We need a window cleaning robot for people with big panes, balcony glass and upper floors they can't reach safely. We'd build it for a large appliance brand, about 60,000 a year. It's a mid-priced product and they reopen the price every year, so cost matters a lot: every piece has to earn its place, and I don't want special motors that only one supplier can make. We have moulding, machining and assembly in house, plus a toolroom. Around us are the usual suppliers for castings, sheet metal, extrusions, turned parts, rubber, foam, textiles, springs, electronics and motors.

It has to climb wet vertical glass at 50 mm/s or better, in any direction, wet the pane by itself (50 ml per fill) and wipe to within 10 mm of a framed corner. It must notice window frames and also the open edge of frameless glass. Keep it within 240 mm square and 85 mm deep with the handle at rest, because some panes sit behind shutters, and under 1.5 kg. People take it off with one hand, often while it's still running, so give them 20 mm of finger room. The wiping cloth must come off by hand for washing. It works outdoors in damp air.

The brand supplies the adapter and the safety rope. The adapter gives 24 V and 72 W through an angled 5.5 x 2.5 mm barrel plug with an M8 x 0.75 locking nut; the plug stands 21 mm off the wall it's fitted to, and it mustn't stick out past the body. The rope is 5 mm thick. If the mains fails, the robot must stay put on the glass for 20 minutes. If it does come off, it may fall 2 m into the rope; count on 300 N where the rope is tied.

---

## What holds it on wet glass

At 1.3 kg the robot weighs 12.8 N. A central fan draws air from a recess of 153 x 113 mm. At 3,000 Pa the recess alone gives 52 N. The porous cloth round it adds suction, so I take 230 cm² and 69 N, an estimate to be tested.

That pull is shared. Four springs press the wiping pad on the glass with 14 N, its lip seal adds about 2 N, and four edge probes take 3 N. The tracks keep 50 N. Climbing asks for the weight plus the drag of pad and probes, 12.8 + 0.3 x 19 = 18.5 N, so the tread needs a friction coefficient of 0.37 on wet glass, or 0.38 with a full tank.

Someone pulling the robot off while it runs must beat 69 N. I size the handle for 85 N.

## Choices at the brief's limits

| Question | Loses | Chosen |
|---|---|---|
| Reaching corners | Two turning discs of 120 mm fill the 240 mm, but each leaves 60 x 0.41 = 25 mm in a corner | Square pad and two tracks |
| Mounting the pad | Fixed pad: the tracks touch only after it gives 2 mm of its 8. Even at 5 kPa over 290 cm² that takes 145 N, more than the suction | Pad carrier floating on springs |
| Holding without power | Spur gears alone can be driven backward by the weight | Worm as first stage |
| Finger room | Fixed strap with a 20 mm gap: 62 + 20 + 4 = 86 mm deep | Strap that slides out when pulled |
| Wetting at any heading | A pump's fixed intake runs dry in some attitudes | Felt and wicks |
| Finding an open edge | Reflected light relies on the weak reflection of clean, wet glass | Spring probes |

## Sharing the suction between pad and tracks

The tread lies 2 mm behind the pad's free face, so the carrier gives way by 2 mm of its 3 mm travel. Each carrier spring has a rate of 0.4 N/mm. A pad 1 mm too thick therefore shifts only 1.6 N away from the tracks.

The pad is 3 mm of microfibre on 5 mm of closed-cell foam, which stops air coming through its back. It peels off hook and loop for washing. An EPDM lip seals the moving carrier to the chassis.

## Track units

One unit serves both sides, turned half round, so one set of tools makes both. Each runs in a closed well on a foam gasket, which keeps outside air out of the recess.

- **Needed:** 18.5 / 2 N x 14.3 mm = 0.13 N m per track, about 0.17 with losses.
- **Available:** a size 370 motor gives 4.5 mN m. Through 165:1 at an estimated 44 % that is just over 0.32 N m.
- **Speed:** 6,500 / 165 = 39 rpm; at 90 mm of belt per turn, 59 mm/s.
- **Peak:** current is limited at 0.5 N m. The output gear's teeth then carry 0.5 / 0.0096 = 52 N over 6 mm of width.

The shaft runs in two sintered bushes. The tread is cured onto a standard T5 belt with glass cords, and grooves 5 mm apart drain the water. A 29 N spring tensions the belt. A frame shows as a rise in motor current.

The worm's lead angle is 4.8 degrees. With greased friction of 0.08 the friction angle is about 4.9 degrees, so it holds by very little while sliding. Friction at rest should be higher; this needs a test. With the fan shaking it, that is too little to trust: before release the lead angle must come down to about 3.4 degrees. At module 0.6 that takes a worm 11 mm across, wider than the 10 mm between track housing and middle gear. At module 0.5, on a pitch circle of 8.3 mm, it would be 9.3 mm across, with 29 teeth on its wheel; the play between thread and teeth has still to be worked out. That would leave about 0.30 N m per track and 53 mm/s. The model doesn't have this worm yet.

## Fan and the 72 W

The 66 mm impeller turns at 24,000 rpm, 81 m/s at the blade ends, for an estimated 3,000 Pa. It asks about 0.012 N m; the bought brushless motor gives 0.014. The housing's roof has eight ribs because the motor must whirl well above its 400 Hz running speed; I estimate 520 Hz.

Shaft power is 0.012 x 2,513 = 30 W, or 38 W at 80 % efficiency. Tracks at their current limit add 13 W, charging 5 W, and spray and electronics about 5 W: 61 W in all.

If the mains fails, the tracks stop and the fan holds 2,200 Pa from a 14.8 V, 1,000 mAh pack. The suction is then 51 N and the tracks keep 32 N, so 0.42 of friction holds the robot with a full tank, even without the pad's help. The fan then takes 38 x (2,200 / 3,000)^1.5 = 24 W; with about 1 W of electronics and a step-up converter at an estimated 90 %, the pack gives 28 W. Worn to 80 %, a pack of 650 mAh would last only 16 minutes, and less on a cold day. With 1,000 mAh it is 14.8 Wh x 0.8 / 28 W = 25 minutes when worn. These are high-capacity cells of the common 14500 size, so they take no more room and weigh about 14 g more. Nearly empty, at 12 V, they must still give 28 / 12 = 2.3 A; the pack is rated for 3 A.

## Edges, water and handle

The probes stand at ±97 mm in both directions. A probe's cone drops fully about 3 mm past an edge. Then 17 mm of pad still covers the recess sideways and 37 mm in the driving direction. At 59 mm/s, a tenth of a second costs 6 mm.

The tank holds about 58 ml. Felt lines its lid, which lies parallel to the pane, so it touches the last water at every heading. Two 4 mm wicks lead from it to ultrasonic mesh discs at the top and bottom edges, tilted 15 degrees toward the glass.

The strap has a PET core between leathers. One end is hooked over two bosses; the other slides 8.5 mm, and the gap opens from 10.5 to about 24 mm.

## Plug and rope in one niche

A niche 40 mm wide and 28 mm deep keeps the 21 mm plug inside the outline. The rope goes round a 5 mm stainless pin seated in both chassis and cover, with 7 mm free around it. Between the seats 28 mm is free: 300 x 28 / 4 / 12.3 = 171 MPa.

## Materials and processes at 60,000 a year

| Pieces | Material | Process | What it asks |
|---|---|---|---|
| Cover, side frame, carrier, tank, nozzles | ABS | Injection moulding | Draft; slides for the side holes |
| Chassis | PC-ABS | Injection moulding | Cored posts, 2 mm walls |
| Track housings, lids, gear covers, tensioners | PA6-GF30 | Injection moulding | 0.5 degree draft where axles sit |
| Fan inlet and housing | PBT-GF30 | Injection moulding | Ribs rather than thick walls |
| Impeller, shroud | PA6-GF30 | Moulded, welded, balanced | Gates that fill from the middle; a rim to nick |
| Pulleys, probes, two of three gears | Acetal | Injection moulding | Gates clear of running faces |
| Middle gear | PA6 | Injection moulding | Parting between wheel and pinion |
| Tread, lip seal | EPDM | Rubber moulding | Halves that part cleanly |
| Worm, impeller hub; shaft | Brass; stainless 303 | Turning | Bores and journals finished in one chucking |
| Motor plate | Galvanised steel | Stamping | Flat blank, three holes |
| Gaskets, pads | Foam | Die cutting | Flat outlines |

Belts, bushes, battery, mesh discs, connectors and screws are catalogue types. The motors are common sizes, ordered with a knurled shaft for the worm and a fan shaft open at its rear.

## Leads, assembly and service

Thirteen leads plug into one main board, and none crosses a moving joint. The two hoses run straight from tank to nozzle or bend at 32 mm radius.

Fan, track units, probes, battery, side frame, spray set and board go into the chassis from the front, in that order. Eight screws from the glass side close the cover. Springs, carrier and pad come last. For service, the pad peels off, and four screws free the carrier and uncover the case screws.

## Check against the brief

| Target | Verdict |
|---|---|
| 240 mm square, 85 mm deep | Met: 216.2 and 76.5 mm |
| Under 1.5 kg | Met: 1.3 kg |
| 50 mm/s on wet glass | 59 mm/s at rated load, 53 with the worm still to come; grip to be tested |
| Corner within 10 mm | Met: about 6 mm |
| Frames and open edges | To be tested |
| 50 ml | Met: about 58 ml, less 7 at most for felt and ribs, leaves 51 |
| Finger room 20 mm, one hand | About 24 mm in the middle when pulled, less toward the ends: 20 mm over only some 55 mm, three fingers. Missed for four, some 80 mm: the strap must slide about 14 mm, not 8.5; then to be tested with large hands |
| Washable cloth | Met |
| 24 V, 72 W | 61 W estimated; to be tested |
| Plug and rope | Met |
| 20 minutes without mains | Missed: the worm holds by too little to trust. The pack lasts 14.8 Wh / 28 W = 32 minutes new, 25 worn, both estimated; to be tested with aged and cold cells |
| 300 N in the rope | Pin 171 MPa, where soft A2 stainless yields at about 210; plastic seats to be drop tested |
| Damp air | Open: the boards need a protective lacquer and the case screws stainless steel, neither in the model yet; then to be tested |
| No single-source motors | To be confirmed with a second supplier |
| Cost | Not costed; pieces, tools and assembly must be priced before release |

Two more weak spots stay open: a wick feed that can't be hurried, and a recess floor that sags an estimated 0.4 mm under suction. That leaves the track gaskets 0.3 of their 0.7 mm squeeze. Foam takes a set in time, so their seal is to be tested with aged gaskets; a set of more than 0.3 mm opens them, and then thicker foam must go in. The long wick's flow has to be measured against what the pane needs at full speed; if it falls short, the wicks must be thicker.

design.py (build123d, millimetres) builds the pieces and their assembly, and ends with product, the parts list, where each made piece names the folder of its shop programs. Part 1 of 4:

FILE: design.py
"""Square window cleaning robot: a fan holds it on the glass, two tracks move it, a pad wipes."""

import math

from build123d import *


# The robot's own axes: x across the cover, y along the handle, z away from the glass, from the pad's free face.

# Mouldings
SHELL, WALL, THIN, RIB = 2.2, 2, 1.6, 1.2  # walls of shell, chassis, small mouldings and ribs
DRAFT, FINE_DRAFT = 1, 0.5  # degrees
SHUT_OFF = 3  # lean of the edges at which the mould's halves shut on each other
INNER_R, ROOT_R = 0.8, 0.5  # where walls meet floors, and at the roots of ribs and collars
GATE_ROOM = 0.6  # for the vestige of a gate
LEAD_IN = 0.3  # chamfer at the mouth of a seat
FLANGE_HEAD = (8, 2.2)  # of the washer-head screws: across, and high
PILOT = {2.2: 1.75, 2.6: 2.05, 2.9: 2.3}  # holes for thread-forming screws
CLEAR = {2.2: 2.5, 2.6: 2.9, 2.9: 3.2, 3: 3.4}
BOSS = {2.2: 4.5, 2.6: 5.4, 2.9: 6}

# Shell
SIDE, DEPTH, CORNER_R, EDGE_CHAMFER = 216, 62, 11, 3.5
HALF = SIDE / 2
CORNER = HALF - CORNER_R  # centre of every corner radius, and of the probes
COVER_T = 2.5  # the cover's face carries the handle
CEILING = DEPTH - COVER_T
SEAM_Z, DIP_Z, DIP_FLAT, DIP_END = 55, 48, 65, 82  # the cover's skirt dips along both sides
REVEAL = 0.7  # shadow line under the seam
FRAME_Z = 25  # rear edge of the side frame
VENT_Y, VENT_L, VENT_H = 45, 42, 3.5
RELIEF_TOP, RELIEF_BOTTOM, RELIEF_H, RELIEF_RAMP = 88, 56, 5.5, 8  # exhaust under the nozzles
OVAL, OVAL_R, OVAL_LINE = (74, 162), 25, 0.8
WINDOW_AT, WINDOW, WINDOW_R, WINDOW_T, WINDOW_BEVEL = (-68, 68.5), (36, 18), 3.5, 1, 0.6
SOUND_AT, SOUND_SLOT, SOUND_PITCH, SOUND_STAGGER, SOUND_ROWS = (64.5, 69.5), (8, 1.5), 9.3, 11.4, 4.4
NOTCH_X, NOTCH, NOTCH_R = -57, (22, 6), 1  # cord and rope bend away through the cover's lower edge
NICHE_X, NICHE_W, NICHE_Y, NICHE_R = -51, 40, -80, 5  # holds an angled plug, 21 long, inside the outline, with 14 for a finger on two sides of its nut
SOCKET_X, SOCKET_Z = -59, 37
ROPE_AT, ROPE_D, ROPE_L, ROPE_Z = (-41, -97), 5, 40, 19  # the rope's pin, seated in chassis and cover, with 7 free all round
ROPE_BOSS_Z = 53  # in the cover
ROPE_STAYS = [(ROPE_AT[0], NICHE_Y + 1), (NICHE_X + NICHE_W / 2 + 1, ROPE_AT[1])]  # ribs from both seats to the niche's walls
CASE_SCREWS = [(sx * x, sy * y) for x, y in ((97, 70), (23, 97)) for sx in (1, -1) for sy in (1, -1)]
TOWER_Z = 47  # where chassis towers and cover bosses meet
TOWER_PLAY = 1  # round boss, shank and head: two mouldings differ by 0.8 across the case, and the cover's ribs centre it
COVER_RIB_X, COVER_RIB_Y, COVER_RIB_H = 27, 51, 1.2
SIDE_RIB_Y, END_RIB_X, NOZZLE_RIB_X, BATTERY_RIB_PITCH, FORK_PITCH = 12, 78, 13.6, 30, 3.6  # inside the cover

# Handle
STRAP_W, STRAP_END, STRAP_RISE = 32, 54, 7
FACE_T, CORE_T, LINING_T = 2, 0.8, 1.2  # leather on both sides of a core that carries the pull
BLOCK_END, BLOCK_H, BLOCK_LOW = 80, 7.5, 5.5
BLOCK_SLOPE = math.degrees(math.atan((BLOCK_H - BLOCK_LOW) / (BLOCK_END - STRAP_END)))
STRAP_R = (STRAP_END**2 + STRAP_RISE**2) / (2 * STRAP_RISE)
STRAP_CENTRE = DEPTH + BLOCK_H + STRAP_RISE - STRAP_R
STRAP_ARC = math.degrees(math.asin(STRAP_END / STRAP_R))
TONGUE_W, TONGUE_ARC, EYE_D = 27.6, 17.7, 5.2  # the core's upper end is hooked over the button block's bosses
SLIDE, TAIL_END = 8.5, 72.4  # its lower end slides out of the end block in two slots, and the strap rises to 24 over the cover
KNEE_ARC, KNEE_R, KNEE_FLAT = 14.7, 3, 1  # where that end turns to run along the block's roof
STRAP_RESTS = [(56.2, 65.8), (-56.2, 66.2), (-62, 65.75)]  # ribs on the cover under the core's ends: y and top
EYE_X, EYE_Y = 7.5, 58.2
EYE_ARC = math.degrees(math.asin(EYE_Y / (STRAP_R - FACE_T - CORE_T / 2)))
BLOCK_SCREWS = [(s * x, y) for x, y in ((EYE_X, EYE_Y), (10.8, 75)) for s in (1, -1)]
BLOCK_SEAT_Z, BLOCK_SCREW_Z = DEPTH - 0.8, CEILING - 0.2
STITCH_X, STITCH_PITCH, STITCHES = 13.5, 3, 35
BUTTON_Y, BUTTON_D, BUTTON_TOP, BUTTON_Z = 68, 15, 68.9, 66.2
LAMP_R, LAMP_W = 4.4, 1.2  # where the light guide comes up to the button's face
BUTTON_SKIRT, STEM_D, BAR = 66.7, 3.5, (19, 4, 1.2)
BUTTON_PLAY, SWITCH_TRAVEL, OVERLOAD = 0.3, 0.25, 0.35  # before the stem meets the switch, the switch's own, and on to the pegs
BUTTON_TRAVEL = BUTTON_PLAY + SWITCH_TRAVEL
RETURN_D, RETURN_WIRE, RETURN_COILS, RETURN_FREE = 5.6, 0.3, 3, 7  # the button's spring, 0.6 N
RETURN_L = BUTTON_Z - BAR[2] - DEPTH

# Pad, carrier and chassis
CLOTH_T, BACKING_T = 3, 5  # microfibre on closed-cell foam, which lets no air through
PAD_T = CLOTH_T + BACKING_T
BINDING_T, BINDING_H = 1.5, 12  # the pad's bound edge, which stands up round the carrier
PAD_HALF = HALF - BINDING_T
GLASS_Z = 2  # pad and carrier give way so far before the tracks meet the glass
OPENING, OPENING_R, PAD_HOLE = (153, 113), 5.5, 11  # suction recess and holes for the probes
TAPE, TAPE_T, TAPE_X, TAPE_Y = (120, 12), 0.6, 96.5, 79  # low-profile hook and loop, 1.2 thick when closed
CARRIER_HALF, CHASSIS_HALF = 106, 106.5
CARRIER_Z = PAD_T + WALL  # back of its plate
CARRIER_SCREWS = [(sx * 82, sy * 75) for sx in (1, -1) for sy in (1, -1)]  # it floats on four posts
CARRIER_RIB_PITCH, CARRIER_RIBS = 16, 13  # they meet the deck at the end of its travel
DECK_Z, FLOOR_Z = 15, 4  # undersides of the deck and of the recess's floor
DECK_TOP, FLOOR_TOP = DECK_Z + WALL, FLOOR_Z + WALL
CARRIER_TRAVEL = 3  # takes up a pad that is 1 thicker or thinner
CARRIER_TOP = DECK_Z - CARRIER_TRAVEL
POST_FOOT = PAD_T + CARRIER_TRAVEL + FLANGE_HEAD[1] + 0.2  # the screws' heads stay clear of the pad
GUIDE_D, GUIDE_BORE, GUIDE_HOLE, CUP_D = 11.2, FLANGE_HEAD[0] + 0.6, BOSS[2.6] + 0.6, 12.2  # the carrier's bosses, and their cups in the chassis
FLOAT_D, FLOAT_WIRE, FLOAT_COILS, FLOAT_L, FLOAT_FREE = 7.5, 0.5, 4, 9, 16  # its springs: 11 N in all, 15.5 at the end of the travel
CUP_Z = POST_FOOT + WALL + FLOAT_L
FOAM_T, SEAL_T, SEAL_SET = 2, 1.5, 1  # foam as cut; the fan's thin seal is squeezed to SEAL_SET
GASKET_SET = 1.3  # the tracks' gaskets, of the thicker foam, as squeezed
FLOOR_RIB_X, FLOOR_RIB_T, FLOOR_RIB_GAP = 28, 1.4, 1  # two ribs under the fan: where they leave the wall, thickness, and room under inlet and grommets
LIP_FOOT, LIP_TIP, LIP_T, LIP_SET = (2.2, 6), 11.5, 1, 0.3  # the carrier's lip seal: from the opening to its foot and tip, thickness, and how far it presses
LIP_ROOM, FAN_SEAL_W = 14, 4  # the lip spreads so far when it is laid flat; width of the fan's seal
DECK_RIBS_X, DECK_RIBS_Y, DECK_RIB_H = (23, -23, 60), (-36, -12, 12, 36), 5
TABS, TAB_L, TAB_H = [(62, 1), (-62, 1), (62, -1)], 8, 4  # x and end of the tabs inside the side frame
POCKET_H, TOWER_D, TOWER_BORE, SLEEVE_Z, GUARD_CUT = 14, 9.4, 6.5, 5, 2 * CORNER_R + 0.6
GRILLE_D, GRILLE_RINGS, GRILLE_PITCH, GRILLE_SLOT, GRILLE_SPOKES = 60, 7, 3.7, 2.1, 8

# Track unit, in its own axes: x along the track, y away from the glass, z outward along the pulleys' axes
TRACK_X, TRACK_W, PULLEY_SPAN, AXLE_Z = 60, 18, 60, 19
BELT_PITCH, PULLEY_TEETH, BELT_TOOTH, BELT_BACK = 5, 18, (2.65, 1.78, 1.2), 1  # T5: tooth at root, at tip, and height
PITCH_R = BELT_PITCH * PULLEY_TEETH / (2 * math.pi)
PULLEY_R, FLANGE_R, PULLEY_W, HUB_L = PITCH_R - 0.5, 15.6, 18.4, 14
TREAD_R = AXLE_Z - GLASS_Z
IDLER_W, IDLER_HUB = 7.6, (1.4, 8.3)  # each of the idler's two halves: its teeth, and its hub from the track's middle
IDLER_Z, IDLER_SEAT = (PULLEY_W - IDLER_W) / 2, IDLER_HUB[1] + 0.2
TAKE_UP = (0.6, 1)  # the idler's pin slides back and out in its slots
LINK_T, LINK_W, LINK_TAIL, LINK_SHOULDER = 2.4, 9, 4, 17  # the tensioner lies between the halves
TENSION_D, TENSION_WIRE, TENSION_COILS, TENSION_L, TENSION_FREE = 7.5, 1, 7, 16, 22.5  # its spring, 29 N
ABUTMENT_X = PULLEY_SPAN / 2 - LINK_SHOULDER - TENSION_L
DRIVE_AT, IDLER_AT = (-PULLEY_SPAN / 2, AXLE_Z), (PULLEY_SPAN / 2, AXLE_Z)
WELL_L, WELL_W, WELL_TOP, WELL_R = 105, 22, 41.5, 5
WELL_Z = FLOOR_TOP + GASKET_SET
WELL_IN, WELL_OUT = WELL_W / 2, WELL_W / 2 + WALL
TRACK_GASKET = (WELL_W + 4.4, WELL_L + 1.4, 2.4), (WELL_W, WELL_L - 6, 1)  # outside and opening
LID_SCREWS = [(47.4, 36.4), (-47.4, 36.4), (4, 27)]
LUG_X, LUG_Z, LUG_T, LUG_PEG = 58.5, 24, 2.6, 8.3
SHAFT_D, SHAFT_FLAT, JOURNAL_D, SHAFT_PLAY = 5, 1.5, 3, 0.04  # the flats lie SHAFT_FLAT from the axis
MAIN_BUSH, END_BUSH = (SHAFT_D, 9, 5), (JOURNAL_D, 6, 4)  # bore, outside, length
CRUSH_RIBS, CRUSH_W, CRUSH_H, CRUSH = 6, 0.8, 0.2, 0.07  # ribs in the bushes' seats
IDLER_PIN, GEAR_PIN, PIN_PLAY = (4, 22), (3, 20), 0.05  # each pin lies captive between two blind seats
THRUST_Z = HUB_L / 2 + 0.2
PRESSURE_ANGLE, SHIFT, BACKLASH = 20, 0.3, 0.06
OUT_MODULE, FINE_MODULE = 0.8, 0.6
OUT_TEETH, MIDDLE_TEETH, WHEEL_TEETH, PINION_TEETH = 24, 38, 26, 12  # 165 to 1
MIDDLE_WAY, WHEEL_WAY = 115, 198  # direction of each gear's axis from the one before
MIDDLE_AT = (Vector(DRIVE_AT) + Vector(OUT_MODULE * (OUT_TEETH + PINION_TEETH) / 2, 0).rotate(Axis.Z, MIDDLE_WAY))
WHEEL_AT = MIDDLE_AT + Vector(FINE_MODULE * (MIDDLE_TEETH + PINION_TEETH) / 2, 0).rotate(Axis.Z, WHEEL_WAY)
WORM_D, WORM_L, WORM_TIP, WORM_START = 7.2, 10, 0.5, 7.5  # pitch circle, length, groove's floor, from the motor's face
WORM_LEAD, WORM_OUT, WORM_ROOT = math.pi * FINE_MODULE, WORM_D + 2 * FINE_MODULE, WORM_D - 2.5 * FINE_MODULE
WORM_Y, WORM_Z = WHEEL_AT.Y + (FINE_MODULE * WHEEL_TEETH + WORM_D) / 2, -17.7
WHEEL_W, WHEEL_HUB = 3.6, 7.4  # of the worm wheel's teeth, and across its hub
GEAR_FOOT, GEAR_STEP, GEAR_HEAD = -15.2, -23, -27.4  # the gears' faces
THRUST_D = 4.8  # the land that a gear runs on; its gate lies outside it
OUT_FOOT, OUT_HEAD = -15.5, -21.5  # faces of the output gear's teeth
OUT_HUB = -WELL_OUT - 0.3 - GATE_ROOM  # the shoulder of the shaft's flat holds its hub off the bush
GEAR_ROOF, OUT_ROOF, SHAFT_END, PIN_FOOT = -28, -22.3, -22, -12
OUT_WALL = 12  # radius of the gear cover round the output gear
JOURNAL_END, CENTRE_HOLE = THRUST_Z + END_BUSH[2] - 0.2, 1  # and the depth of its 60 degree centre
SHAFT_FLATS = [(SHAFT_END, OUT_HUB), (-HUB_L / 2, HUB_L / 2)]  # under the output gear and the pulley
GEAR_EARS = [((-9.5, 19), (-22, 19)), ((-48, 50.5), (-48, 43)), ((-68, 21.5), (-59, 25))]  # screw, and root of its ear
MOTOR_X, MOTOR_D, MOTOR_L, MOTOR_BOSS, MOTOR_HOLES, MOTOR_SHAFT = -63.3, 24.4, 30.8, 6.4, 17, 2  # size 370
PLATE_T, PLATE_H, PLATE_TONGUE, PLATE_R, PLATE_BORE = 2, 31, 24.6, 1, MOTOR_BOSS + 0.1
ENCODER_Z = -MOTOR_L - 1.5

# Fan
IMPELLER_D, EYE, BLADES, BLADE_T, BLADE_WRAP = 66, 26, 9, 1.4, 42
IMPELLER_Z, SHROUD_Z, NOSE_Z = 29.5, 21, 20  # back of the impeller, top of the shroud, tip of the nose
BALANCE_RIM = (60, 1.6, 1)  # stock to balance by: diameter, width, height
NECK_GAP, INLET_PLAY = 0.45, 0.5  # round the shroud's neck, and across the inlet's seat in the housing
HUB_D, HUB_Z, HUB_H, HUB_GROOVE = 6, 22.5, 8.5, (5, 3, 1.5)  # the brass hub; its groove: diameter, place, width
HUB_BORE_L, HUB_DRILL = 6.5, (2.85, 7, 140)  # reamed depth, and the drill before it: diameter, depth, point
INLET_Z, FAN_T, FAN_R, SHOULDER_Z = 14, 1.8, 37.2, 33
FAN_RIBS, FAN_RIB_Z, OUTLET_R, OUTLET_BAR = 8, (31.4, 38.5), (22, 34), 3.8  # ribs from the motor's collar to the rim take the swirl out of the air
FAN_SEAL_D, FAN_SCREW_R, FAN_SCREW_WAY = 65.5, 43.2, 25
GROMMET, GROMMET_LIP, FAN_EAR_R = (5.4, 7.4, 10), 1.6, 5.5  # bore, groove, outside
FAN_POST_Z = (INLET_Z - GROMMET_LIP + 0.2, INLET_Z + 2 * FAN_T + GROMMET_LIP - 0.2)  # shoulder and top; each lip is squeezed 0.2
FAN_MOTOR_D, FAN_MOTOR_H, FAN_MOTOR_BOSS, FAN_SHAFT, FAN_SHAFT_L = 28, 22, 8, 3, 10
FAN_MOTOR_Z = SHOULDER_Z + FAN_T
FAN_MOTOR_HOLES = [(8, 0), (-8, 0), (0, 9.5), (0, -9.5)]

# Corner sensor, in its own axes: x outward along the diagonal
GUARD_Z, GUARD_H = 19, 4.5
HOOD_R, HOOD_Z, SENSOR_Z, SENSOR_SCREWS = 7.6, 29, 37.5, [(-11, 9), (-11, -9)]
PROBE_D, PROBE_TRAVEL, PROBE_BORE, PROBE_FLOOR = 8, 3.5, 4.8, 3
PROBE_TIP_R, PROBE_RAMP = 2, 40  # the cone rides back up over the edge of a pane
COLLAR_D, FLAG_X, FLAG, FLAG_Z, SLEEVE_D = 11, -5.3, (2.4, 1.5), 32.4, 10.4
SPRING_D, SPRING_WIRE, SPRING_COILS, SPRING_FREE = 4.4, 0.35, 20, 31.5  # 0.55 to 0.9 N
SPRING_L = HOOD_Z - PROBE_FLOOR

# Spray
TANK_CORNERS = [(-10, 38), (44, 38), (44, 65), (73, 65), (73, 92), (30, 92), (30, 68), (-10, 68)]  # 58 ml
TANK_R, TANK_Z, TANK_TOP, TANK_EARS = 5, 19, 47, [((-14.3, 63.5), (-7, 62)), ((52, 98), (52, 90))]
NECK_AT, NECK_D, NECK_BORE, TETHER_L = (12, 46.4), 13, 10, 15
DISH_X, DISH_W, DISH_Z = (-7.5, 42), 15.2, 7  # the filler lies in a dish that catches what is spilt
FINGER_X, FINGER_Z, TAB_REACH = 23, 13, 16  # its deep end takes a fingertip under the cover's tab
DISH_STEPS = (DISH_X[0], DISH_Z), (FINGER_X, FINGER_Z)
VENT_AT, VENT_D, MEMBRANE = (52, 78), 3, (10, 0.3)  # lets air into the tank, and no water out
RING_CORD, RING_SEAT = 1.5, 15.4  # O-ring 13 x 1.5, squeezed a fifth
OUTLETS, WATER_Z = [(0, TANK_CORNERS[-1][1], 1), (22, TANK_CORNERS[0][1], -1)], 43  # x, wall and way of each
SPIGOT_D, SPIGOT_BORE, SPIGOT_L = 6.3, 3.9, 7  # the bore grips the wick
WICK_D, WICK_IN, WICK_SET, FELT_T = 4, 18, 0.2, 3  # each wick reaches so far into the tank, and presses so far on its disc
FELT_INSET = THIN + RIB + 0.4  # the felt lies inside the lid's tongue
FELT_RIBS = [((-9, 53), (-3, 53)), ((12, 67), (12, 61)), ((35, 39), (35, 45)), ((31, 80), (37, 80)), ((58, 66), (58, 72)), ((64, 91), (64, 85))]
HOSE_D, HOSE_BORE, HOSE_BEND, HOSE_Y = 8, 6, 32, (-42, -68)  # the long hose's two knees
NOZZLE_Y, NOZZLE_TILT, NOZZLE_R, NOZZLE_L, NOZZLE_FLANGE = 105.3, 15, 11, 14.3, (30, 22)
NOTCH_Z = -3.2  # floor of the notch for the disc's lead
MIST_D, MIST_DROP, MIST_FLARE = 11, 1.5, 12  # opening in the side frame
DISC_D, DISC_T, DISC_Z, SEAT_D, SEAT_T, SEAT_SET = 16, 0.7, -7, 18.4, 3, 2.6

# Electrics
BOARD_T, BOARD_Z = 1.6, 44
BOARD_CORNERS = [(-102, -63), (-90, -63), (-90, -72), (-17, -72), (-17, 6), (-57, 6), (-57, 78), (-90, 78), (-90, 62), (-102, 62)]
BOARD_SCREWS = [(-96, -56), (-96, 55), (-36, -61), (-62, 73)]
BOARD_RIB = 3  # ribs on the track housings carry the board's middle
PRESSURE_AT, PIPE_Z, AIR_TUBE = (-38, -39), (33, 39.5), (4.5, 2.5)  # the sensor's sleeve sits in the head of a standpipe
KEY_BOARD, KEY_BOARD_Z, KEY_SCREWS, SWITCH_H = (46, 22), 52.4, [(18.5, 6.5), (-18.5, -6.5)], 5
KEY_LAMP_X, KEY_PLUG_AT = 5.9, (-16.5, 4)
SENSOR_PLUG_X = 1.5
BATTERY, BATTERY_X, BATTERY_PAD = (15, 104, 29), 87.5, 1.4  # four 14500 cells; its foam pads as squeezed
BATTERY_FOAM = (12, 80, 2)  # outline of those pads
BATTERY_Z = DECK_TOP + BATTERY_PAD
SPEAKER_Z = CEILING - 1
# JST connectors: pitch, length beyond the pins, width, height of the socket, height with the plug
SERIES = {"PH": (2, 3.9, 4.5, 6, 8), "XH": (2.5, 4.9, 5.75, 7, 9.8)}
LYING_BACK = {"PH": 0.25, "XH": 2.2}  # from the pins to the back of a side-entry socket
# On the main board: series, pins, side entry, place, turn
PLUGS = {
    "supply": ("XH", 2, True, (-26.5, -66.5), 90),
    "battery": ("XH", 3, True, (-26.5, -50), 90),
    "fan": ("XH", 3, True, (-26.5, -27), 90),
    "right motor": ("PH", 6, False, (-52, -44), 90),
    "left motor": ("PH", 6, False, (-62, 55), 90),
    "corner 1": ("PH", 3, False, (-62, 12), 90),
    "corner 2": ("PH", 3, False, (-84, 73), 0),
    "corner 3": ("PH", 3, False, (-84, -67), 0),
    "corner 4": ("PH", 3, False, (-63, -67), 0),
    "top nozzle": ("PH", 2, False, (-62, 43), 90),
    "bottom nozzle": ("PH", 2, False, (-73.5, -67), 0),
    "speaker": ("PH", 2, False, (-62, 21), 90),
    "button": ("PH", 5, False, (-62, 32), 90),
}
LEAD_D, POWER_LEAD_D, LEAD_Z = 0.8, 1.3, 57  # cores; the leads run just under the cover's ribs
LANES = {"corner 1": 22, "speaker": 27, "button": -32, "top nozzle": -37, "corner 4": -80, "bottom nozzle": -86}
DETOURS, DETOUR_X = {"corner 4": -73.2, "bottom nozzle": -75.8}, -28  # two of them pass behind the niche
LOOP_X, LOOP_Y = 15, 44  # slack in the button's lead, for lifting the cover
LEAD_FORKS = [(38, LANES["speaker"]), (-18, LOOP_Y)]  # in the cover
LEAD_POSTS = [(42.5, 6, FLOOR_TOP), (-16, LANES["corner 4"], DECK_TOP), (66, LANES["corner 4"], DECK_TOP)]  # on the chassis
POST_ARM, POST_SLOT = 2.2, 1.8  # their section is a cross

# Loudspeaker and DC socket, as sold
SPEAKER_D = 28  # outside diameter
SPEAKER_H = 5  # depth over all
SPEAKER_RIM = 2  # width of the gasket on the rim
SPEAKER_RIM_H = 0.6  # gasket thickness
SPEAKER_TRAY = 2.6  # basket depth, rim to floor
SPEAKER_FLOOR = 22  # diameter of the basket's floor
SPEAKER_CUP = 13.5  # magnet cup diameter
SPEAKER_VENT = 2.2  # vents in the floor
DC_PIN, DC_MOUTH, DC_DEEP = 2.45, 5.8, 10  # for a 5.5 x 2.5 barrel plug
DC_BUSH, DC_PITCH, DC_FLATS, DC_BUSH_L = 8, 0.75, 7.4, 9  # M8 x 0.75: it takes the panel nut, and beyond it the plug's locking nut
DC_BODY, DC_BODY_L = 11, 12  # behind the wall
DC_NUT, DC_NUT_H = 11, 2  # across flats, and height
DC_TAG, DC_TAG_PITCH = (2.2, 0.4, 4.5), 3.5  # three solder tags: width, thickness, length


def lean(height, draft=DRAFT):
    return abs(height) * math.tan(math.radians(draft))


def polar(r, degrees, about=(0, 0)):
    return Vector(about) + Vector(r, 0).rotate(Axis.Z, degrees)


def rounded(w, h, r, at=(0, 0)):
    with BuildSketch() as outline:
        with Locations(at):
            RectangleRounded(w, h, r)
    return outline.sketch


def disc(d, bore=0):
    with BuildSketch() as outline:
        Circle(d / 2)
        if bore:
            Circle(bore / 2, mode=Mode.SUBTRACT)
    return outline.sketch


def square(half):
    """The robot's outline at that half width; all its corners share their centres."""
    return rounded(2 * half, 2 * half, half - CORNER)


def opening(grow=0.0):
    return rounded(OPENING[0] + 2 * grow, OPENING[1] + 2 * grow, OPENING_R + grow)


def cornered(corners, r, grow=0.0):
    with BuildSketch() as outline:
        Polygon(*corners, align=None)
        fillet(outline.vertices(), r)
        if grow:
            offset(amount=grow)
    return outline.sketch


def belted(*circles):
    """The outline that a taut band takes round circles (centre, radius), given anticlockwise."""
    circles = [(Vector(at), r) for at, r in circles]
    pairs = list(zip(circles, circles[1:] + circles[:1]))
    ways = [math.degrees(math.atan2((b - a).Y, (b - a).X) - math.acos((ra - rb) / (b - a).length)) for (a, ra), (b, rb) in pairs]
    with BuildSketch() as outline:
        with BuildLine():
            for ((a, ra), (b, rb)), before, way in zip(pairs, ways[-1:] + ways, ways):
                CenterArc(a, ra, before, (way - before) % 360)
                Line(polar(ra, way, a), polar(rb, way, b))
        make_face()
    return outline.sketch


def drafted(outline, z0, z1, draft=DRAFT, mode=Mode.ADD):
    """Extrudes an outline from z0 to z1; it narrows on the way by the draft."""
    body = extrude(outline, amount=abs(z1 - z0), dir=(0, 0, 1), taper=draft, mode=Mode.PRIVATE)
    add(Pos(0, 0, z0) * (body if z1 > z0 else body.mirror(Plane.XY)), mode=mode)


def slab(outline, z0, z1, mode=Mode.ADD):
    drafted(outline, z0, z1, 0, mode)


def edges_at(z):
    """The edges that lie flat at that height."""
    return edges().filter_by(lambda e: abs(e.center().Z - z) + e.bounding_box().size.Z < 0.001)


def pocket(outline, z0, z1, draft=DRAFT, r=INNER_R):
    """Cuts a pocket from its mouth at z0 to its floor at z1, which meets the walls in a radius."""
    with BuildPart() as room:
        drafted(outline, z0, z1, draft)
        fillet(edges_at(z1), r)
    add(room.part, mode=Mode.SUBTRACT)


def rooted(outline, z0, z1, draft=DRAFT, r=INNER_R):
    """Raises an outline from the floor at z0 to z1, with a radius round its root."""
    under, size = z0 - math.copysign(WALL, z1 - z0), outline.bounding_box()
    with BuildPart() as body:
        floor = rounded(size.size.X + 6 * r, size.size.Y + 6 * r, r, size.center())
        slab(floor, z0, under)
        rim = edges_at(z0)
        drafted(outline, z0, z1, draft)
        fillet(edges_at(z0) - rim, r)
        split(bisect_by=Plane.XY.offset(z0), keep=Keep.TOP if z1 > z0 else Keep.BOTTOM)
    add(body.part)


def peg(d, z0, z1, draft=FINE_DRAFT, mode=Mode.ADD):
    """A round peg from z0 to its free end at z1, where it is d across; taken away, a cored hole."""
    radii = [d / 2 + lean(z1 - z0, draft), d / 2]
    with Locations((0, 0, (z0 + z1) / 2)):
        if draft:
            Cone(*(radii if z1 > z0 else radii[::-1]), abs(z1 - z0), mode=mode)
        else:
            Cylinder(d / 2, abs(z1 - z0), mode=mode)


def rooted_peg(d, z0, z1):
    """A peg with a radius round its root."""
    rooted(disc(d + 2 * lean(z1 - z0, FINE_DRAFT)), z0, z1, FINE_DRAFT)


def hole(d, z0, z1, lead=0.0):
    """A plain hole from its mouth at z0, with a lead-in chamfer."""
    peg(d, z0, z1, 0, Mode.SUBTRACT)
    if lead:
        peg(d, z0, z0 + math.copysign(lead, z1 - z0), 45, Mode.SUBTRACT)


def ring(outside, inside, z0, z1):
    slab(disc(outside, inside), z0, z1)


def bush_seat(d, z0, z1):
    """A seat from its mouth at z0, in which crush ribs grip a bush of diameter d."""
    with BuildSketch() as outline:
        Circle(d / 2 + CRUSH_H)
        with PolarLocations(d / 2, CRUSH_RIBS):
            Rectangle(CRUSH_W, CRUSH_W, mode=Mode.SUBTRACT)
        Circle((d - CRUSH) / 2)
    slab(outline.sketch, z0, z1, Mode.SUBTRACT)
    peg(d - CRUSH, z0, z0 + math.copysign(2 * LEAD_IN, z1 - z0), 45, Mode.SUBTRACT)


def rib(a, b, z0, z1, thick=RIB):
    """A rib from a to b that stands on z0 and is that thick at its top, z1."""
    r = thick / 2 + lean(z1 - z0, FINE_DRAFT)
    drafted(belted((a, r), (b, r)), z0, z1, FINE_DRAFT)


def ears(pairs, r, z0, z1):
    for screw, root in pairs:
        slab(belted((screw, r), (root, r + 0.5)), z0, z1)


def corners():
    return PolarLocations(CORNER * math.sqrt(2), 4, 45)


def both_ends():
    return PolarLocations(0, 2)


def fan_screws():
    return PolarLocations(FAN_SCREW_R, 4, FAN_SCREW_WAY)


def niche(grow):
    """Plan of the niche for plug and rope; it runs on past the robot's lower edge."""
    return rounded(NICHE_W + 2 * grow, 2 * (HALF + NICHE_Y + grow), NICHE_R + grow, (NICHE_X, -HALF))


# Shell


def under_seam(drop=0.0, inside=0.0):
    """All that lies behind the seam between cover and side frame, less a square of half the width inside."""
    top, dip, far = SEAM_Z - drop, DIP_Z - drop, SIDE
    with BuildPart() as below:
        with BuildSketch(Plane.YZ):
            Polygon((-far, -far), (far, -far), (far, top), (DIP_END, top), (DIP_FLAT, dip), (-DIP_FLAT, dip), (-DIP_END, top), (-far, top), align=None)
        extrude(amount=far, both=True)
        if inside:
            drafted(square(inside), DEPTH, DIP_Z - 6, FINE_DRAFT, Mode.SUBTRACT)
    return below.part


def cord_notch():
    return rounded(NOTCH[0], 2 * NOTCH[1], NOTCH_R, (NOTCH_X, -HALF))


def make_cover():
    skirt = HALF + lean(SEAM_Z - DIP_Z)
    with BuildPart() as cover:
        drafted(square(skirt), DIP_Z, DEPTH)
        chamfer(cover.edges().group_by(Axis.Z)[-1], EDGE_CHAMFER)
        fillet(cover.edges().filter_by(lambda e: e.bounding_box().min.Z > SEAM_Z and e.bounding_box().size.Z < 0.01), 2)
        with BuildPart(mode=Mode.SUBTRACT) as room:
            drafted(square(skirt - SHELL), DIP_Z, CEILING)
            chamfer(room.edges().group_by(Axis.Z)[-1], EDGE_CHAMFER - 1.2)
        # ribs that centre the skirt on the side frame and hold the nozzles down
        with BuildPart():
            with both_ends():
                for y in (-SIDE_RIB_Y, SIDE_RIB_Y):
                    rib((HALF - 4.8, y), (HALF - 1.8, y), CEILING, DIP_Z - 3)
                for x in (-NOZZLE_RIB_X, NOZZLE_RIB_X):
                    rib((x, HALF - 7), (x, HALF - 1.8), CEILING, WATER_Z + NOZZLE_FLANGE[1] / 2 + 0.2)
                rib((END_RIB_X, HALF - 6), (END_RIB_X, HALF - 1.8), CEILING, SEAM_Z - 3)
            # the head of the niche's wall, and the stays of the rope pin's seat
            with BuildPart():
                drafted(niche(WALL - 0.4), CEILING, SEAM_Z)
                drafted(niche(0), SEAM_Z, CEILING, mode=Mode.SUBTRACT)
                for end in (*ROPE_STAYS, (ROPE_AT[0], 2 - HALF)):
                    rib(ROPE_AT, end, CEILING, SEAM_Z + 0.5)
            drafted(square(HALF - 3.5), CEILING, DIP_Z - 4, -35, Mode.INTERSECT)
            slab(square(HALF - 1.2), CEILING, DIP_Z - 4, Mode.INTERSECT)
        add(under_seam(inside=HALF - SHELL - 0.2), mode=Mode.SUBTRACT)
        drafted(cord_notch(), DEPTH, SEAM_Z, SHUT_OFF, Mode.SUBTRACT)
        # stiffening ribs, and those that press on the battery
        with both_ends():
            rib((COVER_RIB_X, -CORNER), (COVER_RIB_X, CORNER), CEILING, CEILING - COVER_RIB_H)
            rib((-CORNER, COVER_RIB_Y), (CORNER, COVER_RIB_Y), CEILING, CEILING - COVER_RIB_H)
        pad_top = BATTERY_Z + BATTERY[2] + BATTERY_PAD
        with Locations((BATTERY_X, 0)):
            rib((0, 4 - BATTERY_FOAM[1] / 2), (0, BATTERY_FOAM[1] / 2 - 4), CEILING, pad_top)
            with GridLocations(0, BATTERY_RIB_PITCH, 1, 3):
                rib((-BATTERY_FOAM[0] / 2, 0), (BATTERY_FOAM[0] / 2, 0), CEILING, pad_top)
        with Locations(ROPE_AT):
            peg(ROPE_D + 2 * THIN, CEILING, ROPE_BOSS_Z, DRAFT)
            hole(ROPE_D + 0.1, ROPE_BOSS_Z, ROPE_Z + ROPE_L + 0.3, 2 * LEAD_IN)
        # forks that hold the leads
        with Locations(*LEAD_FORKS), GridLocations(0, FORK_PITCH, 1, 2):
            rib((-2, 0), (2, 0), CEILING, LEAD_Z - 2)
        with Locations(*CASE_SCREWS):
            peg(BOSS[2.9], CEILING, TOWER_Z)
            hole(PILOT[2.9], TOWER_Z, TOWER_Z + 8.2, LEAD_IN)
            peg(2, TOWER_Z + 8, CEILING - 0.5, DRAFT, Mode.SUBTRACT)
        # seats of the handle blocks and the button
        with both_ends(), Locations(*BLOCK_SCREWS):
            peg(BOSS[2.2] + 2.5, CEILING, BLOCK_SCREW_Z, 0)
            hole(BOSS[2.2] + 0.3, DEPTH, BLOCK_SEAT_Z)
            hole(CLEAR[2.2], BLOCK_SEAT_Z, BLOCK_SCREW_Z)
        for y, top in STRAP_RESTS:
            rib((-EYE_X / 2, y), (EYE_X / 2, y), DEPTH, top)
        with Locations((0, BUTTON_Y)):
            hole(STEM_D + 0.5, DEPTH, CEILING, LEAD_IN)
            with GridLocations(2 * KEY_LAMP_X, 0, 2, 1):
                hole(3, DEPTH, CEILING)
            with GridLocations(BAR[0] - 2, 0, 2, 1):  # pegs that take a hard push off the switch
                peg(2, DEPTH, BUTTON_Z - BAR[2] - BUTTON_TRAVEL - OVERLOAD)
            with Locations(*KEY_SCREWS):
                peg(BOSS[2.2], CEILING, KEY_BOARD_Z + BOARD_T)
                hole(PILOT[2.2], KEY_BOARD_Z + BOARD_T, CEILING, LEAD_IN)
        with BuildSketch() as line:
            RectangleRounded(*OVAL, OVAL_R)
            RectangleRounded(*(v - 2 * OVAL_LINE for v in OVAL), OVAL_R - OVAL_LINE, mode=Mode.SUBTRACT)
        slab(line.sketch, DEPTH, DEPTH - 0.6, Mode.SUBTRACT)
        with Locations(WINDOW_AT):
            slab(rounded(WINDOW[0] + 0.4, WINDOW[1] + 0.4, WINDOW_R + 0.2), DEPTH, DEPTH - WINDOW_T, Mode.SUBTRACT)
            bevel = 0.2 + WINDOW_BEVEL
            drafted(rounded(WINDOW[0] + 2 * bevel, WINDOW[1] + 2 * bevel, WINDOW_R + bevel), DEPTH, DEPTH - WINDOW_BEVEL, 45, Mode.SUBTRACT)
            slab(rounded(WINDOW[0] - 5, WINDOW[1] - 5, WINDOW_R - 2), DEPTH, CEILING, Mode.SUBTRACT)
        with BuildSketch() as slots:
            with GridLocations(SOUND_PITCH, 0, 3, 1):
                SlotOverall(*SOUND_SLOT)
            with GridLocations(SOUND_STAGGER, 2 * SOUND_ROWS, 2, 2):
                SlotOverall(*SOUND_SLOT)
        with Locations(SOUND_AT):
            ring(SPEAKER_D + 2.8, SPEAKER_D + 0.3, CEILING, SPEAKER_Z - 2)
            ring(SPEAKER_D + 2, SPEAKER_D - 3, CEILING, SPEAKER_Z)
            slab(slots.sketch, DEPTH, SPEAKER_Z, Mode.SUBTRACT)
    return cover.part


def socket_hole():
    """For the M8 bush with flats of a locking 5.5 x 2.5 DC socket."""
    with BuildSketch(Plane.XZ.offset(-NICHE_Y - 2 * WALL)) as outline:
        with Locations((SOCKET_X, SOCKET_Z)):
            Circle(DC_BUSH / 2 + 0.1)
            Rectangle(2 * DC_BUSH, DC_FLATS + 0.2, mode=Mode.INTERSECT)
    return outline.sketch


def mist_hole(beyond=0.0):
    """The flared opening in front of a nozzle, led on so far outside the wall."""
    with BuildPart() as flare:
        with Locations(Pos(0, 0, WATER_Z - MIST_DROP) * Rot(-90, 0, 0)):
            peg(MIST_D - 1, HALF + beyond, HALF - SHELL - 1, MIST_FLARE)
    return flare.part


def reliefs(depth):
    """The exhausts under the nozzles, led so far to each side of the outline."""
    with BuildPart() as cut:
        for side, wide in ((1, RELIEF_TOP), (-1, RELIEF_BOTTOM)):
            with BuildSketch(Plane.XZ.offset(-side * HALF)):
                with Locations((0, FRAME_Z)):
                    Polygon((-wide / 2, 0), (wide / 2, 0), (wide / 2 - RELIEF_RAMP, RELIEF_H), (RELIEF_RAMP - wide / 2, RELIEF_H), align=None)
            extrude(amount=depth, both=True)
    return cut.part


def vents():
    """The exhaust slots in both side walls."""
    with BuildPart() as cut:
        with GridLocations(SIDE, 2 * VENT_Y, 2, 2):
            drafted(rounded(4 * SHELL, VENT_L, 0.5), FRAME_Z, FRAME_Z + VENT_H, 5)
    return cut.part


def make_side_frame():
    slot_back = NOZZLE_Y - THIN - 0.2
    rail_in, rail_out = NOZZLE_R + 1.4, NOZZLE_FLANGE[0] / 2 + 0.2
    nozzle_foot = WATER_Z - NOZZLE_FLANGE[1] / 2
    with BuildPart() as frame:
        drafted(square(HALF), SEAM_Z, FRAME_Z)
        with BuildPart(mode=Mode.SUBTRACT):
            drafted(square(HALF - SHELL), SEAM_Z, FRAME_Z)
            drafted(niche(WALL), FRAME_Z, SEAM_Z, FINE_DRAFT, Mode.SUBTRACT)
            # rails that the nozzles slide into
            with both_ends(), GridLocations(rail_in + rail_out + THIN, 0, 2, 1):
                drafted(rounded(rail_out + THIN - rail_in, 6, 0.5, (0, slot_back + 3 - THIN)), FRAME_Z + RELIEF_H, SEAM_Z - 3, FINE_DRAFT, Mode.SUBTRACT)
            with both_ends():
                slot = NOZZLE_Y + 0.6 - slot_back + 0.2
                drafted(rounded(2 * rail_out + 0.4, slot, 0.5, (0, slot_back - 0.2 + slot / 2)), SEAM_Z, nozzle_foot, DRAFT)
        with BuildPart(mode=Mode.INTERSECT):
            add(under_seam())
        with BuildPart(mode=Mode.SUBTRACT):
            slab(square(HALF + 1), DIP_Z - REVEAL, SEAM_Z)
            add(under_seam(REVEAL), mode=Mode.SUBTRACT)
            drafted(square(HALF - 0.9), DIP_Z - 1, SEAM_Z + 1, mode=Mode.SUBTRACT)
        drafted(niche(0), FRAME_Z, SEAM_Z, FINE_DRAFT, Mode.SUBTRACT)
        extrude(socket_hole(), amount=3 * WALL, mode=Mode.SUBTRACT)
        add(vents(), mode=Mode.SUBTRACT)
        add(reliefs(2 * SHELL), mode=Mode.SUBTRACT)
        with both_ends():
            add(mist_hole(), mode=Mode.SUBTRACT)
    return frame.part


def make_window():
    with BuildPart() as window:
        with BuildSketch():
            RectangleRounded(*WINDOW, WINDOW_R)
        extrude(amount=WINDOW_T)
    return window.part


# Handle


def block_roof(drop=0.0):
    return Plane(Pos(0, STRAP_END, DEPTH + BLOCK_H - drop) * Rot(-BLOCK_SLOPE, 0, 0))


def block_body():
    """A handle block before its roof is cut; its mouth leans back from the strap."""
    mouth = Plane(Pos(0, STRAP_END + 0.15, DEPTH + BLOCK_H) * Rot(-90 - SHUT_OFF, 0, 0))
    with BuildPart() as body:
        drafted(rounded(STRAP_W, 2 * (BLOCK_END - STRAP_END), 0.4, (0, STRAP_END)), DEPTH, DEPTH + BLOCK_H + 1)
        split(bisect_by=mouth, keep=Keep.TOP)
        fillet(body.faces().sort_by(Axis.Y)[0].edges().sort_by(SortBy.LENGTH)[:2], 0.3)
    return body.part


def block_room():
    """The hollow of a handle block, open toward the strap."""
    with BuildPart() as room:
        drafted(rounded(STRAP_W - 2 * THIN, 2 * (BLOCK_END - THIN - STRAP_END), RIB, (0, STRAP_END)), DEPTH, DEPTH + 2 * BLOCK_H)
        split(bisect_by=block_roof(THIN), keep=Keep.BOTTOM)
        fillet(room.faces().sort_by(Axis.Z)[-1].edges(), INNER_R)
    return room.part


def make_end_block():
    with BuildPart() as block:
        add(block_body())
        split(bisect_by=block_roof(), keep=Keep.BOTTOM)
        with BuildPart(mode=Mode.INTERSECT) as bevel:
            slab(rounded(STRAP_W, 2 * (BLOCK_END - STRAP_END), 1.5, (0, STRAP_END)), DEPTH, DEPTH + 2 * BLOCK_H)
            split(bisect_by=block_roof(), keep=Keep.BOTTOM)
            chamfer(bevel.faces().sort_by(Axis.Z)[-1].edges(), 1)
        add(block_room(), mode=Mode.SUBTRACT)
        for x, y in BLOCK_SCREWS:
            roof = DEPTH + BLOCK_H - lean(y - STRAP_END, BLOCK_SLOPE)
            with Locations((x, y)):
                peg(BOSS[2.2], roof - 1, BLOCK_SEAT_Z, DRAFT)
                peg(PILOT[2.2] - 0.1, BLOCK_SEAT_Z, roof - 1.4, 0.75, Mode.SUBTRACT)
                hole(PILOT[2.2], BLOCK_SEAT_Z, BLOCK_SEAT_Z + LEAD_IN, LEAD_IN)
    return block.part


def make_button_block():
    with BuildPart() as block:
        add(make_end_block())
        with Locations((0, BUTTON_Y)):
            # pockets that guide the light guide's bar and stop it
            long = BAR[0] + 2 * GATE_ROOM  # the bar is gated at its end
            slab(rounded(long + 2.8, BAR[1] + 2.8, 1), BUTTON_Z + 1.2, BUTTON_Z - BAR[2])
            slab(rounded(long + 0.4, BAR[1] + 0.4, 0.5), BUTTON_Z, DEPTH, Mode.SUBTRACT)
            hole(BUTTON_D + 0.6, DEPTH + BLOCK_H, BUTTON_Z - BAR[2])
    return block.part


def lamp_shape(grow):
    """The light guide's tips: an open ring and a bar."""
    with BuildSketch() as lamp:
        SlotArc(Edge.make_three_point_arc(polar(LAMP_R, 128), (0, -LAMP_R), polar(LAMP_R, 52)), LAMP_W + 2 * grow)
        SlotCenterPoint((0, LAMP_R - 0.9), (0, LAMP_R + 0.3), LAMP_W + 2 * grow)
    return lamp.sketch


def make_button():
    with BuildPart() as button:
        peg(BUTTON_D, BUTTON_SKIRT, BUTTON_TOP)
        fillet(button.edges().group_by(Axis.Z)[-1], 0.5)
        hole(BUTTON_D - 2.2, BUTTON_SKIRT, BUTTON_TOP - RIB)
        slab(lamp_shape(0.1), BUTTON_SKIRT, BUTTON_TOP, Mode.SUBTRACT)
    return button.part


def make_light_guide():
    """Carries the status lamps' light to the button's face, and the finger's push to the switch."""
    stem_end, seat = KEY_BOARD_Z + BOARD_T + SWITCH_H + BUTTON_PLAY, BUTTON_Z - BAR[2]
    with BuildPart() as guide:
        peg(BUTTON_D - 2.4, BUTTON_Z, BUTTON_TOP - RIB, 0)
        slab(lamp_shape(0), BUTTON_TOP - RIB, BUTTON_TOP)
        slab(rounded(*BAR[:2], 0.5), BUTTON_Z, seat)
        peg(RETURN_D + 1.2, BUTTON_Z, seat, 0)  # the spring's seat, and the collar that centres it
        peg(RETURN_D - 2 * RETURN_WIRE - 0.4, seat, seat - 0.8, 0)
        peg(STEM_D, BUTTON_Z, stem_end)
        chamfer(guide.edges().group_by(Axis.Z)[0], LEAD_IN)
    return guide.part


def make_button_spring():
    with BuildPart() as spring:
        ring(RETURN_D, RETURN_D - 2 * RETURN_WIRE, 0, RETURN_L)
    return spring.part


def arched(wide, outer, thick, arc):
    """A band bent about the x axis, reaching arc degrees to each side of z."""
    with BuildSketch(Plane.XZ.rotated((-arc, 0, 0))) as section:
        with Locations((0, outer - thick / 2)):
            Rectangle(wide, thick)
    revolve(section.sketch, Axis.X, 2 * arc)


def make_strap_face():
    with BuildPart() as face:
        arched(STRAP_W, STRAP_R, FACE_T, STRAP_ARC)
    return face.part


def core_knee():
    """The underside of the core's lower end, as (y, z): the arch's end, the knee's start and end, and the tail's end."""
    start = polar(STRAP_R - FACE_T - CORE_T, 90 + KNEE_ARC)
    bend = polar(KNEE_FLAT, 180 + KNEE_ARC, start)
    knee = polar(KNEE_R + CORE_T, BLOCK_SLOPE - 90, polar(KNEE_R + CORE_T, 90 + KNEE_ARC, bend))
    return start, bend, knee, Vector(-TAIL_END, knee.Y - lean(TAIL_END + knee.X, BLOCK_SLOPE))


def make_strap_core():
    inner = STRAP_R - FACE_T - CORE_T
    start, bend, knee, end = core_knee()
    with BuildPart() as core:
        with BuildSketch(Plane.YZ):
            with BuildLine():
                CenterArc((0, 0), inner, 90 - TONGUE_ARC, TONGUE_ARC + KNEE_ARC)
                run = Line(start, bend)
                TangentArc(bend, knee, tangent=run % 1)
                Line(knee, end)
                offset(amount=CORE_T, side=Side.RIGHT)
            make_face()
        extrude(amount=TONGUE_W / 2, both=True)
        arched(STRAP_W, inner + CORE_T, CORE_T, KNEE_ARC)
        with Locations(Rot(-EYE_ARC, 0, 0)), GridLocations(2 * EYE_X, 0, 2, 1):
            hole(EYE_D, inner + 2 * CORE_T, inner - CORE_T)
        with BuildSketch(Plane(Pos(0, end.X, end.Y) * Rot(BLOCK_SLOPE, 0, 0))):
            with Locations((0, TAIL_END - EYE_Y - SLIDE / 2)), GridLocations(2 * EYE_X, 0, 2, 1):
                SlotCenterToCenter(SLIDE, EYE_D, rotation=90)
        extrude(amount=2 * CORE_T, both=True, mode=Mode.SUBTRACT)
    return core.part


def make_strap_lining():
    with BuildPart() as lining:
        arched(STRAP_W, STRAP_R - FACE_T - CORE_T, LINING_T, KNEE_ARC)
    return lining.part


def make_thread():
    """One row of stitches; the loops through core and lining are left out."""
    step = math.degrees(STITCH_PITCH / STRAP_R)
    with BuildPart() as thread:
        arched(0.7, STRAP_R - 0.1, 0.3, step * STITCHES / 2)
        with Locations(*[Rot(step * (k - (STITCHES - 1) / 2), 0, 0) * Pos(0, 0, STRAP_R) for k in range(STITCHES)]):
            Box(0.7, 0.6 * STITCH_PITCH, 0.5)
    return thread.part


# Pad and carrier


def pad_layer(thick):
    with BuildPart() as layer:
        with BuildSketch():
            add(square(PAD_HALF))
            add(opening(), mode=Mode.SUBTRACT)
            with corners():
                Circle(PAD_HOLE / 2, mode=Mode.SUBTRACT)
        extrude(amount=thick)
    return layer.part


def make_pad_cloth():
    return pad_layer(CLOTH_T)


def make_pad_backing():
    return pad_layer(BACKING_T)


def make_pad_binding():
    """Sewn round cloth and foam; its folds are left out."""
    with BuildPart() as binding:
        slab(square(HALF), 0, BINDING_H)
        fillet(binding.edges().filter_by(Plane.XY), BINDING_T - 0.3)
        slab(square(PAD_HALF), 0, BINDING_H, Mode.SUBTRACT)
    return binding.part


def tapes():
    return Locations(*[Rot(0, 0, end) * place for end in (0, 180) for place in (Pos(0, TAPE_Y), Pos(TAPE_X, 0) * Rot(0, 0, 90))])


def make_tape():
    with BuildPart() as tape:
        slab(rounded(*TAPE, 2), 0, TAPE_T)
    return tape.part

def make_pad_carrier():
    """It floats on springs, so that they and not the pad's thickness share the suction between pad and tracks."""
    with BuildPart() as carrier:
        drafted(square(CARRIER_HALF), CARRIER_TOP, PAD_T)
        drafted(square(CARRIER_HALF - WALL), CARRIER_TOP, CARRIER_Z, mode=Mode.SUBTRACT)
        # a grid of ribs outside the lip seal, and a kerb inside it
        with BuildSketch() as grid:
            with PolarLocations(0, 2, angular_range=180), GridLocations(CARRIER_RIB_PITCH, 0, CARRIER_RIBS, 1):
                Rectangle(RIB, 2 * CARRIER_HALF - WALL)
            add(opening(LIP_ROOM), mode=Mode.SUBTRACT)
            add(opening(LIP_FOOT[0] - 0.2))
        slab(grid.sketch, CARRIER_Z, CARRIER_TOP)
        # the tapes lie sunk in pockets, so that the pad's foam seals on the whole plate
        with tapes():
            slab(rounded(TAPE[0] + 3.6, TAPE[1] + 3.6, 3.5), CARRIER_Z, CARRIER_Z + 2 * TAPE_T)
            slab(rounded(TAPE[0] + 0.8, TAPE[1] + 0.8, 2.4), PAD_T, PAD_T + 2 * TAPE_T, Mode.SUBTRACT)
        drafted(opening(0.15), CARRIER_TOP, PAD_T, mode=Mode.SUBTRACT)
        drafted(opening(0.15 + INNER_R), CARRIER_TOP, CARRIER_TOP - 2 * INNER_R, 45, Mode.SUBTRACT)  # clears the radius round the chassis's recess
        with corners():
            hole(SLEEVE_D + 1, CARRIER_TOP, PAD_T)
        with Locations(*CARRIER_SCREWS):
            peg(GUIDE_D, CARRIER_Z, POST_FOOT + WALL)
            peg(GUIDE_BORE, PAD_T, POST_FOOT, mode=Mode.SUBTRACT)
            hole(GUIDE_HOLE, POST_FOOT + WALL, POST_FOOT, LEAD_IN)
    return carrier.part


def make_carrier_spring():
    with BuildPart() as spring:
        ring(FLOAT_D, FLOAT_D - 2 * FLOAT_WIRE, 0, FLOAT_L)
    return spring.part


def lip_cone(inward):
    """The lip's outer face, or a face so far inward of it, from the seal's foot to its tip."""
    foot, tip = CARRIER_Z + LIP_T, DECK_Z + LIP_SET
    with BuildPart() as cone:
        drafted(opening(LIP_TIP - inward), tip, foot, math.degrees(math.atan((LIP_TIP - LIP_FOOT[1]) / (tip - foot))))
    return cone.part


def make_carrier_gasket():
    """Its lip leans outward, so that the outside air presses it on the deck. It runs round 230 cm2, the area that the vacuum acts on, so the carrier is balanced."""
    with BuildPart() as gasket:
        add(lip_cone(0))
        add(lip_cone(1.6 * LIP_T), mode=Mode.SUBTRACT)
        slab(opening(LIP_TIP - LIP_T), CARRIER_Z, DECK_Z + LIP_SET, Mode.INTERSECT)
        slab(opening(LIP_FOOT[1]), CARRIER_Z, CARRIER_Z + LIP_T)
        slab(opening(LIP_FOOT[0]), CARRIER_Z, CARRIER_Z + LIP_T, Mode.SUBTRACT)
    return gasket.part


# Chassis


def tall_post(top, screw):
    """A post on the deck, cored from below, with a screw's pilot hole in its head."""
    rooted_peg(BOSS[screw] + 0.6, DECK_TOP, top)
    hole(PILOT[screw], top, top - 8, LEAD_IN)
    peg(3, DECK_Z, top - 9.5, mode=Mode.SUBTRACT)


def filler_dish(grow, start=DISH_X[0]):
    return rounded(DISH_X[1] - start + 2 * grow, DISH_W + 2 * grow, 3 + grow, ((start + DISH_X[1]) / 2, NECK_AT[1]))
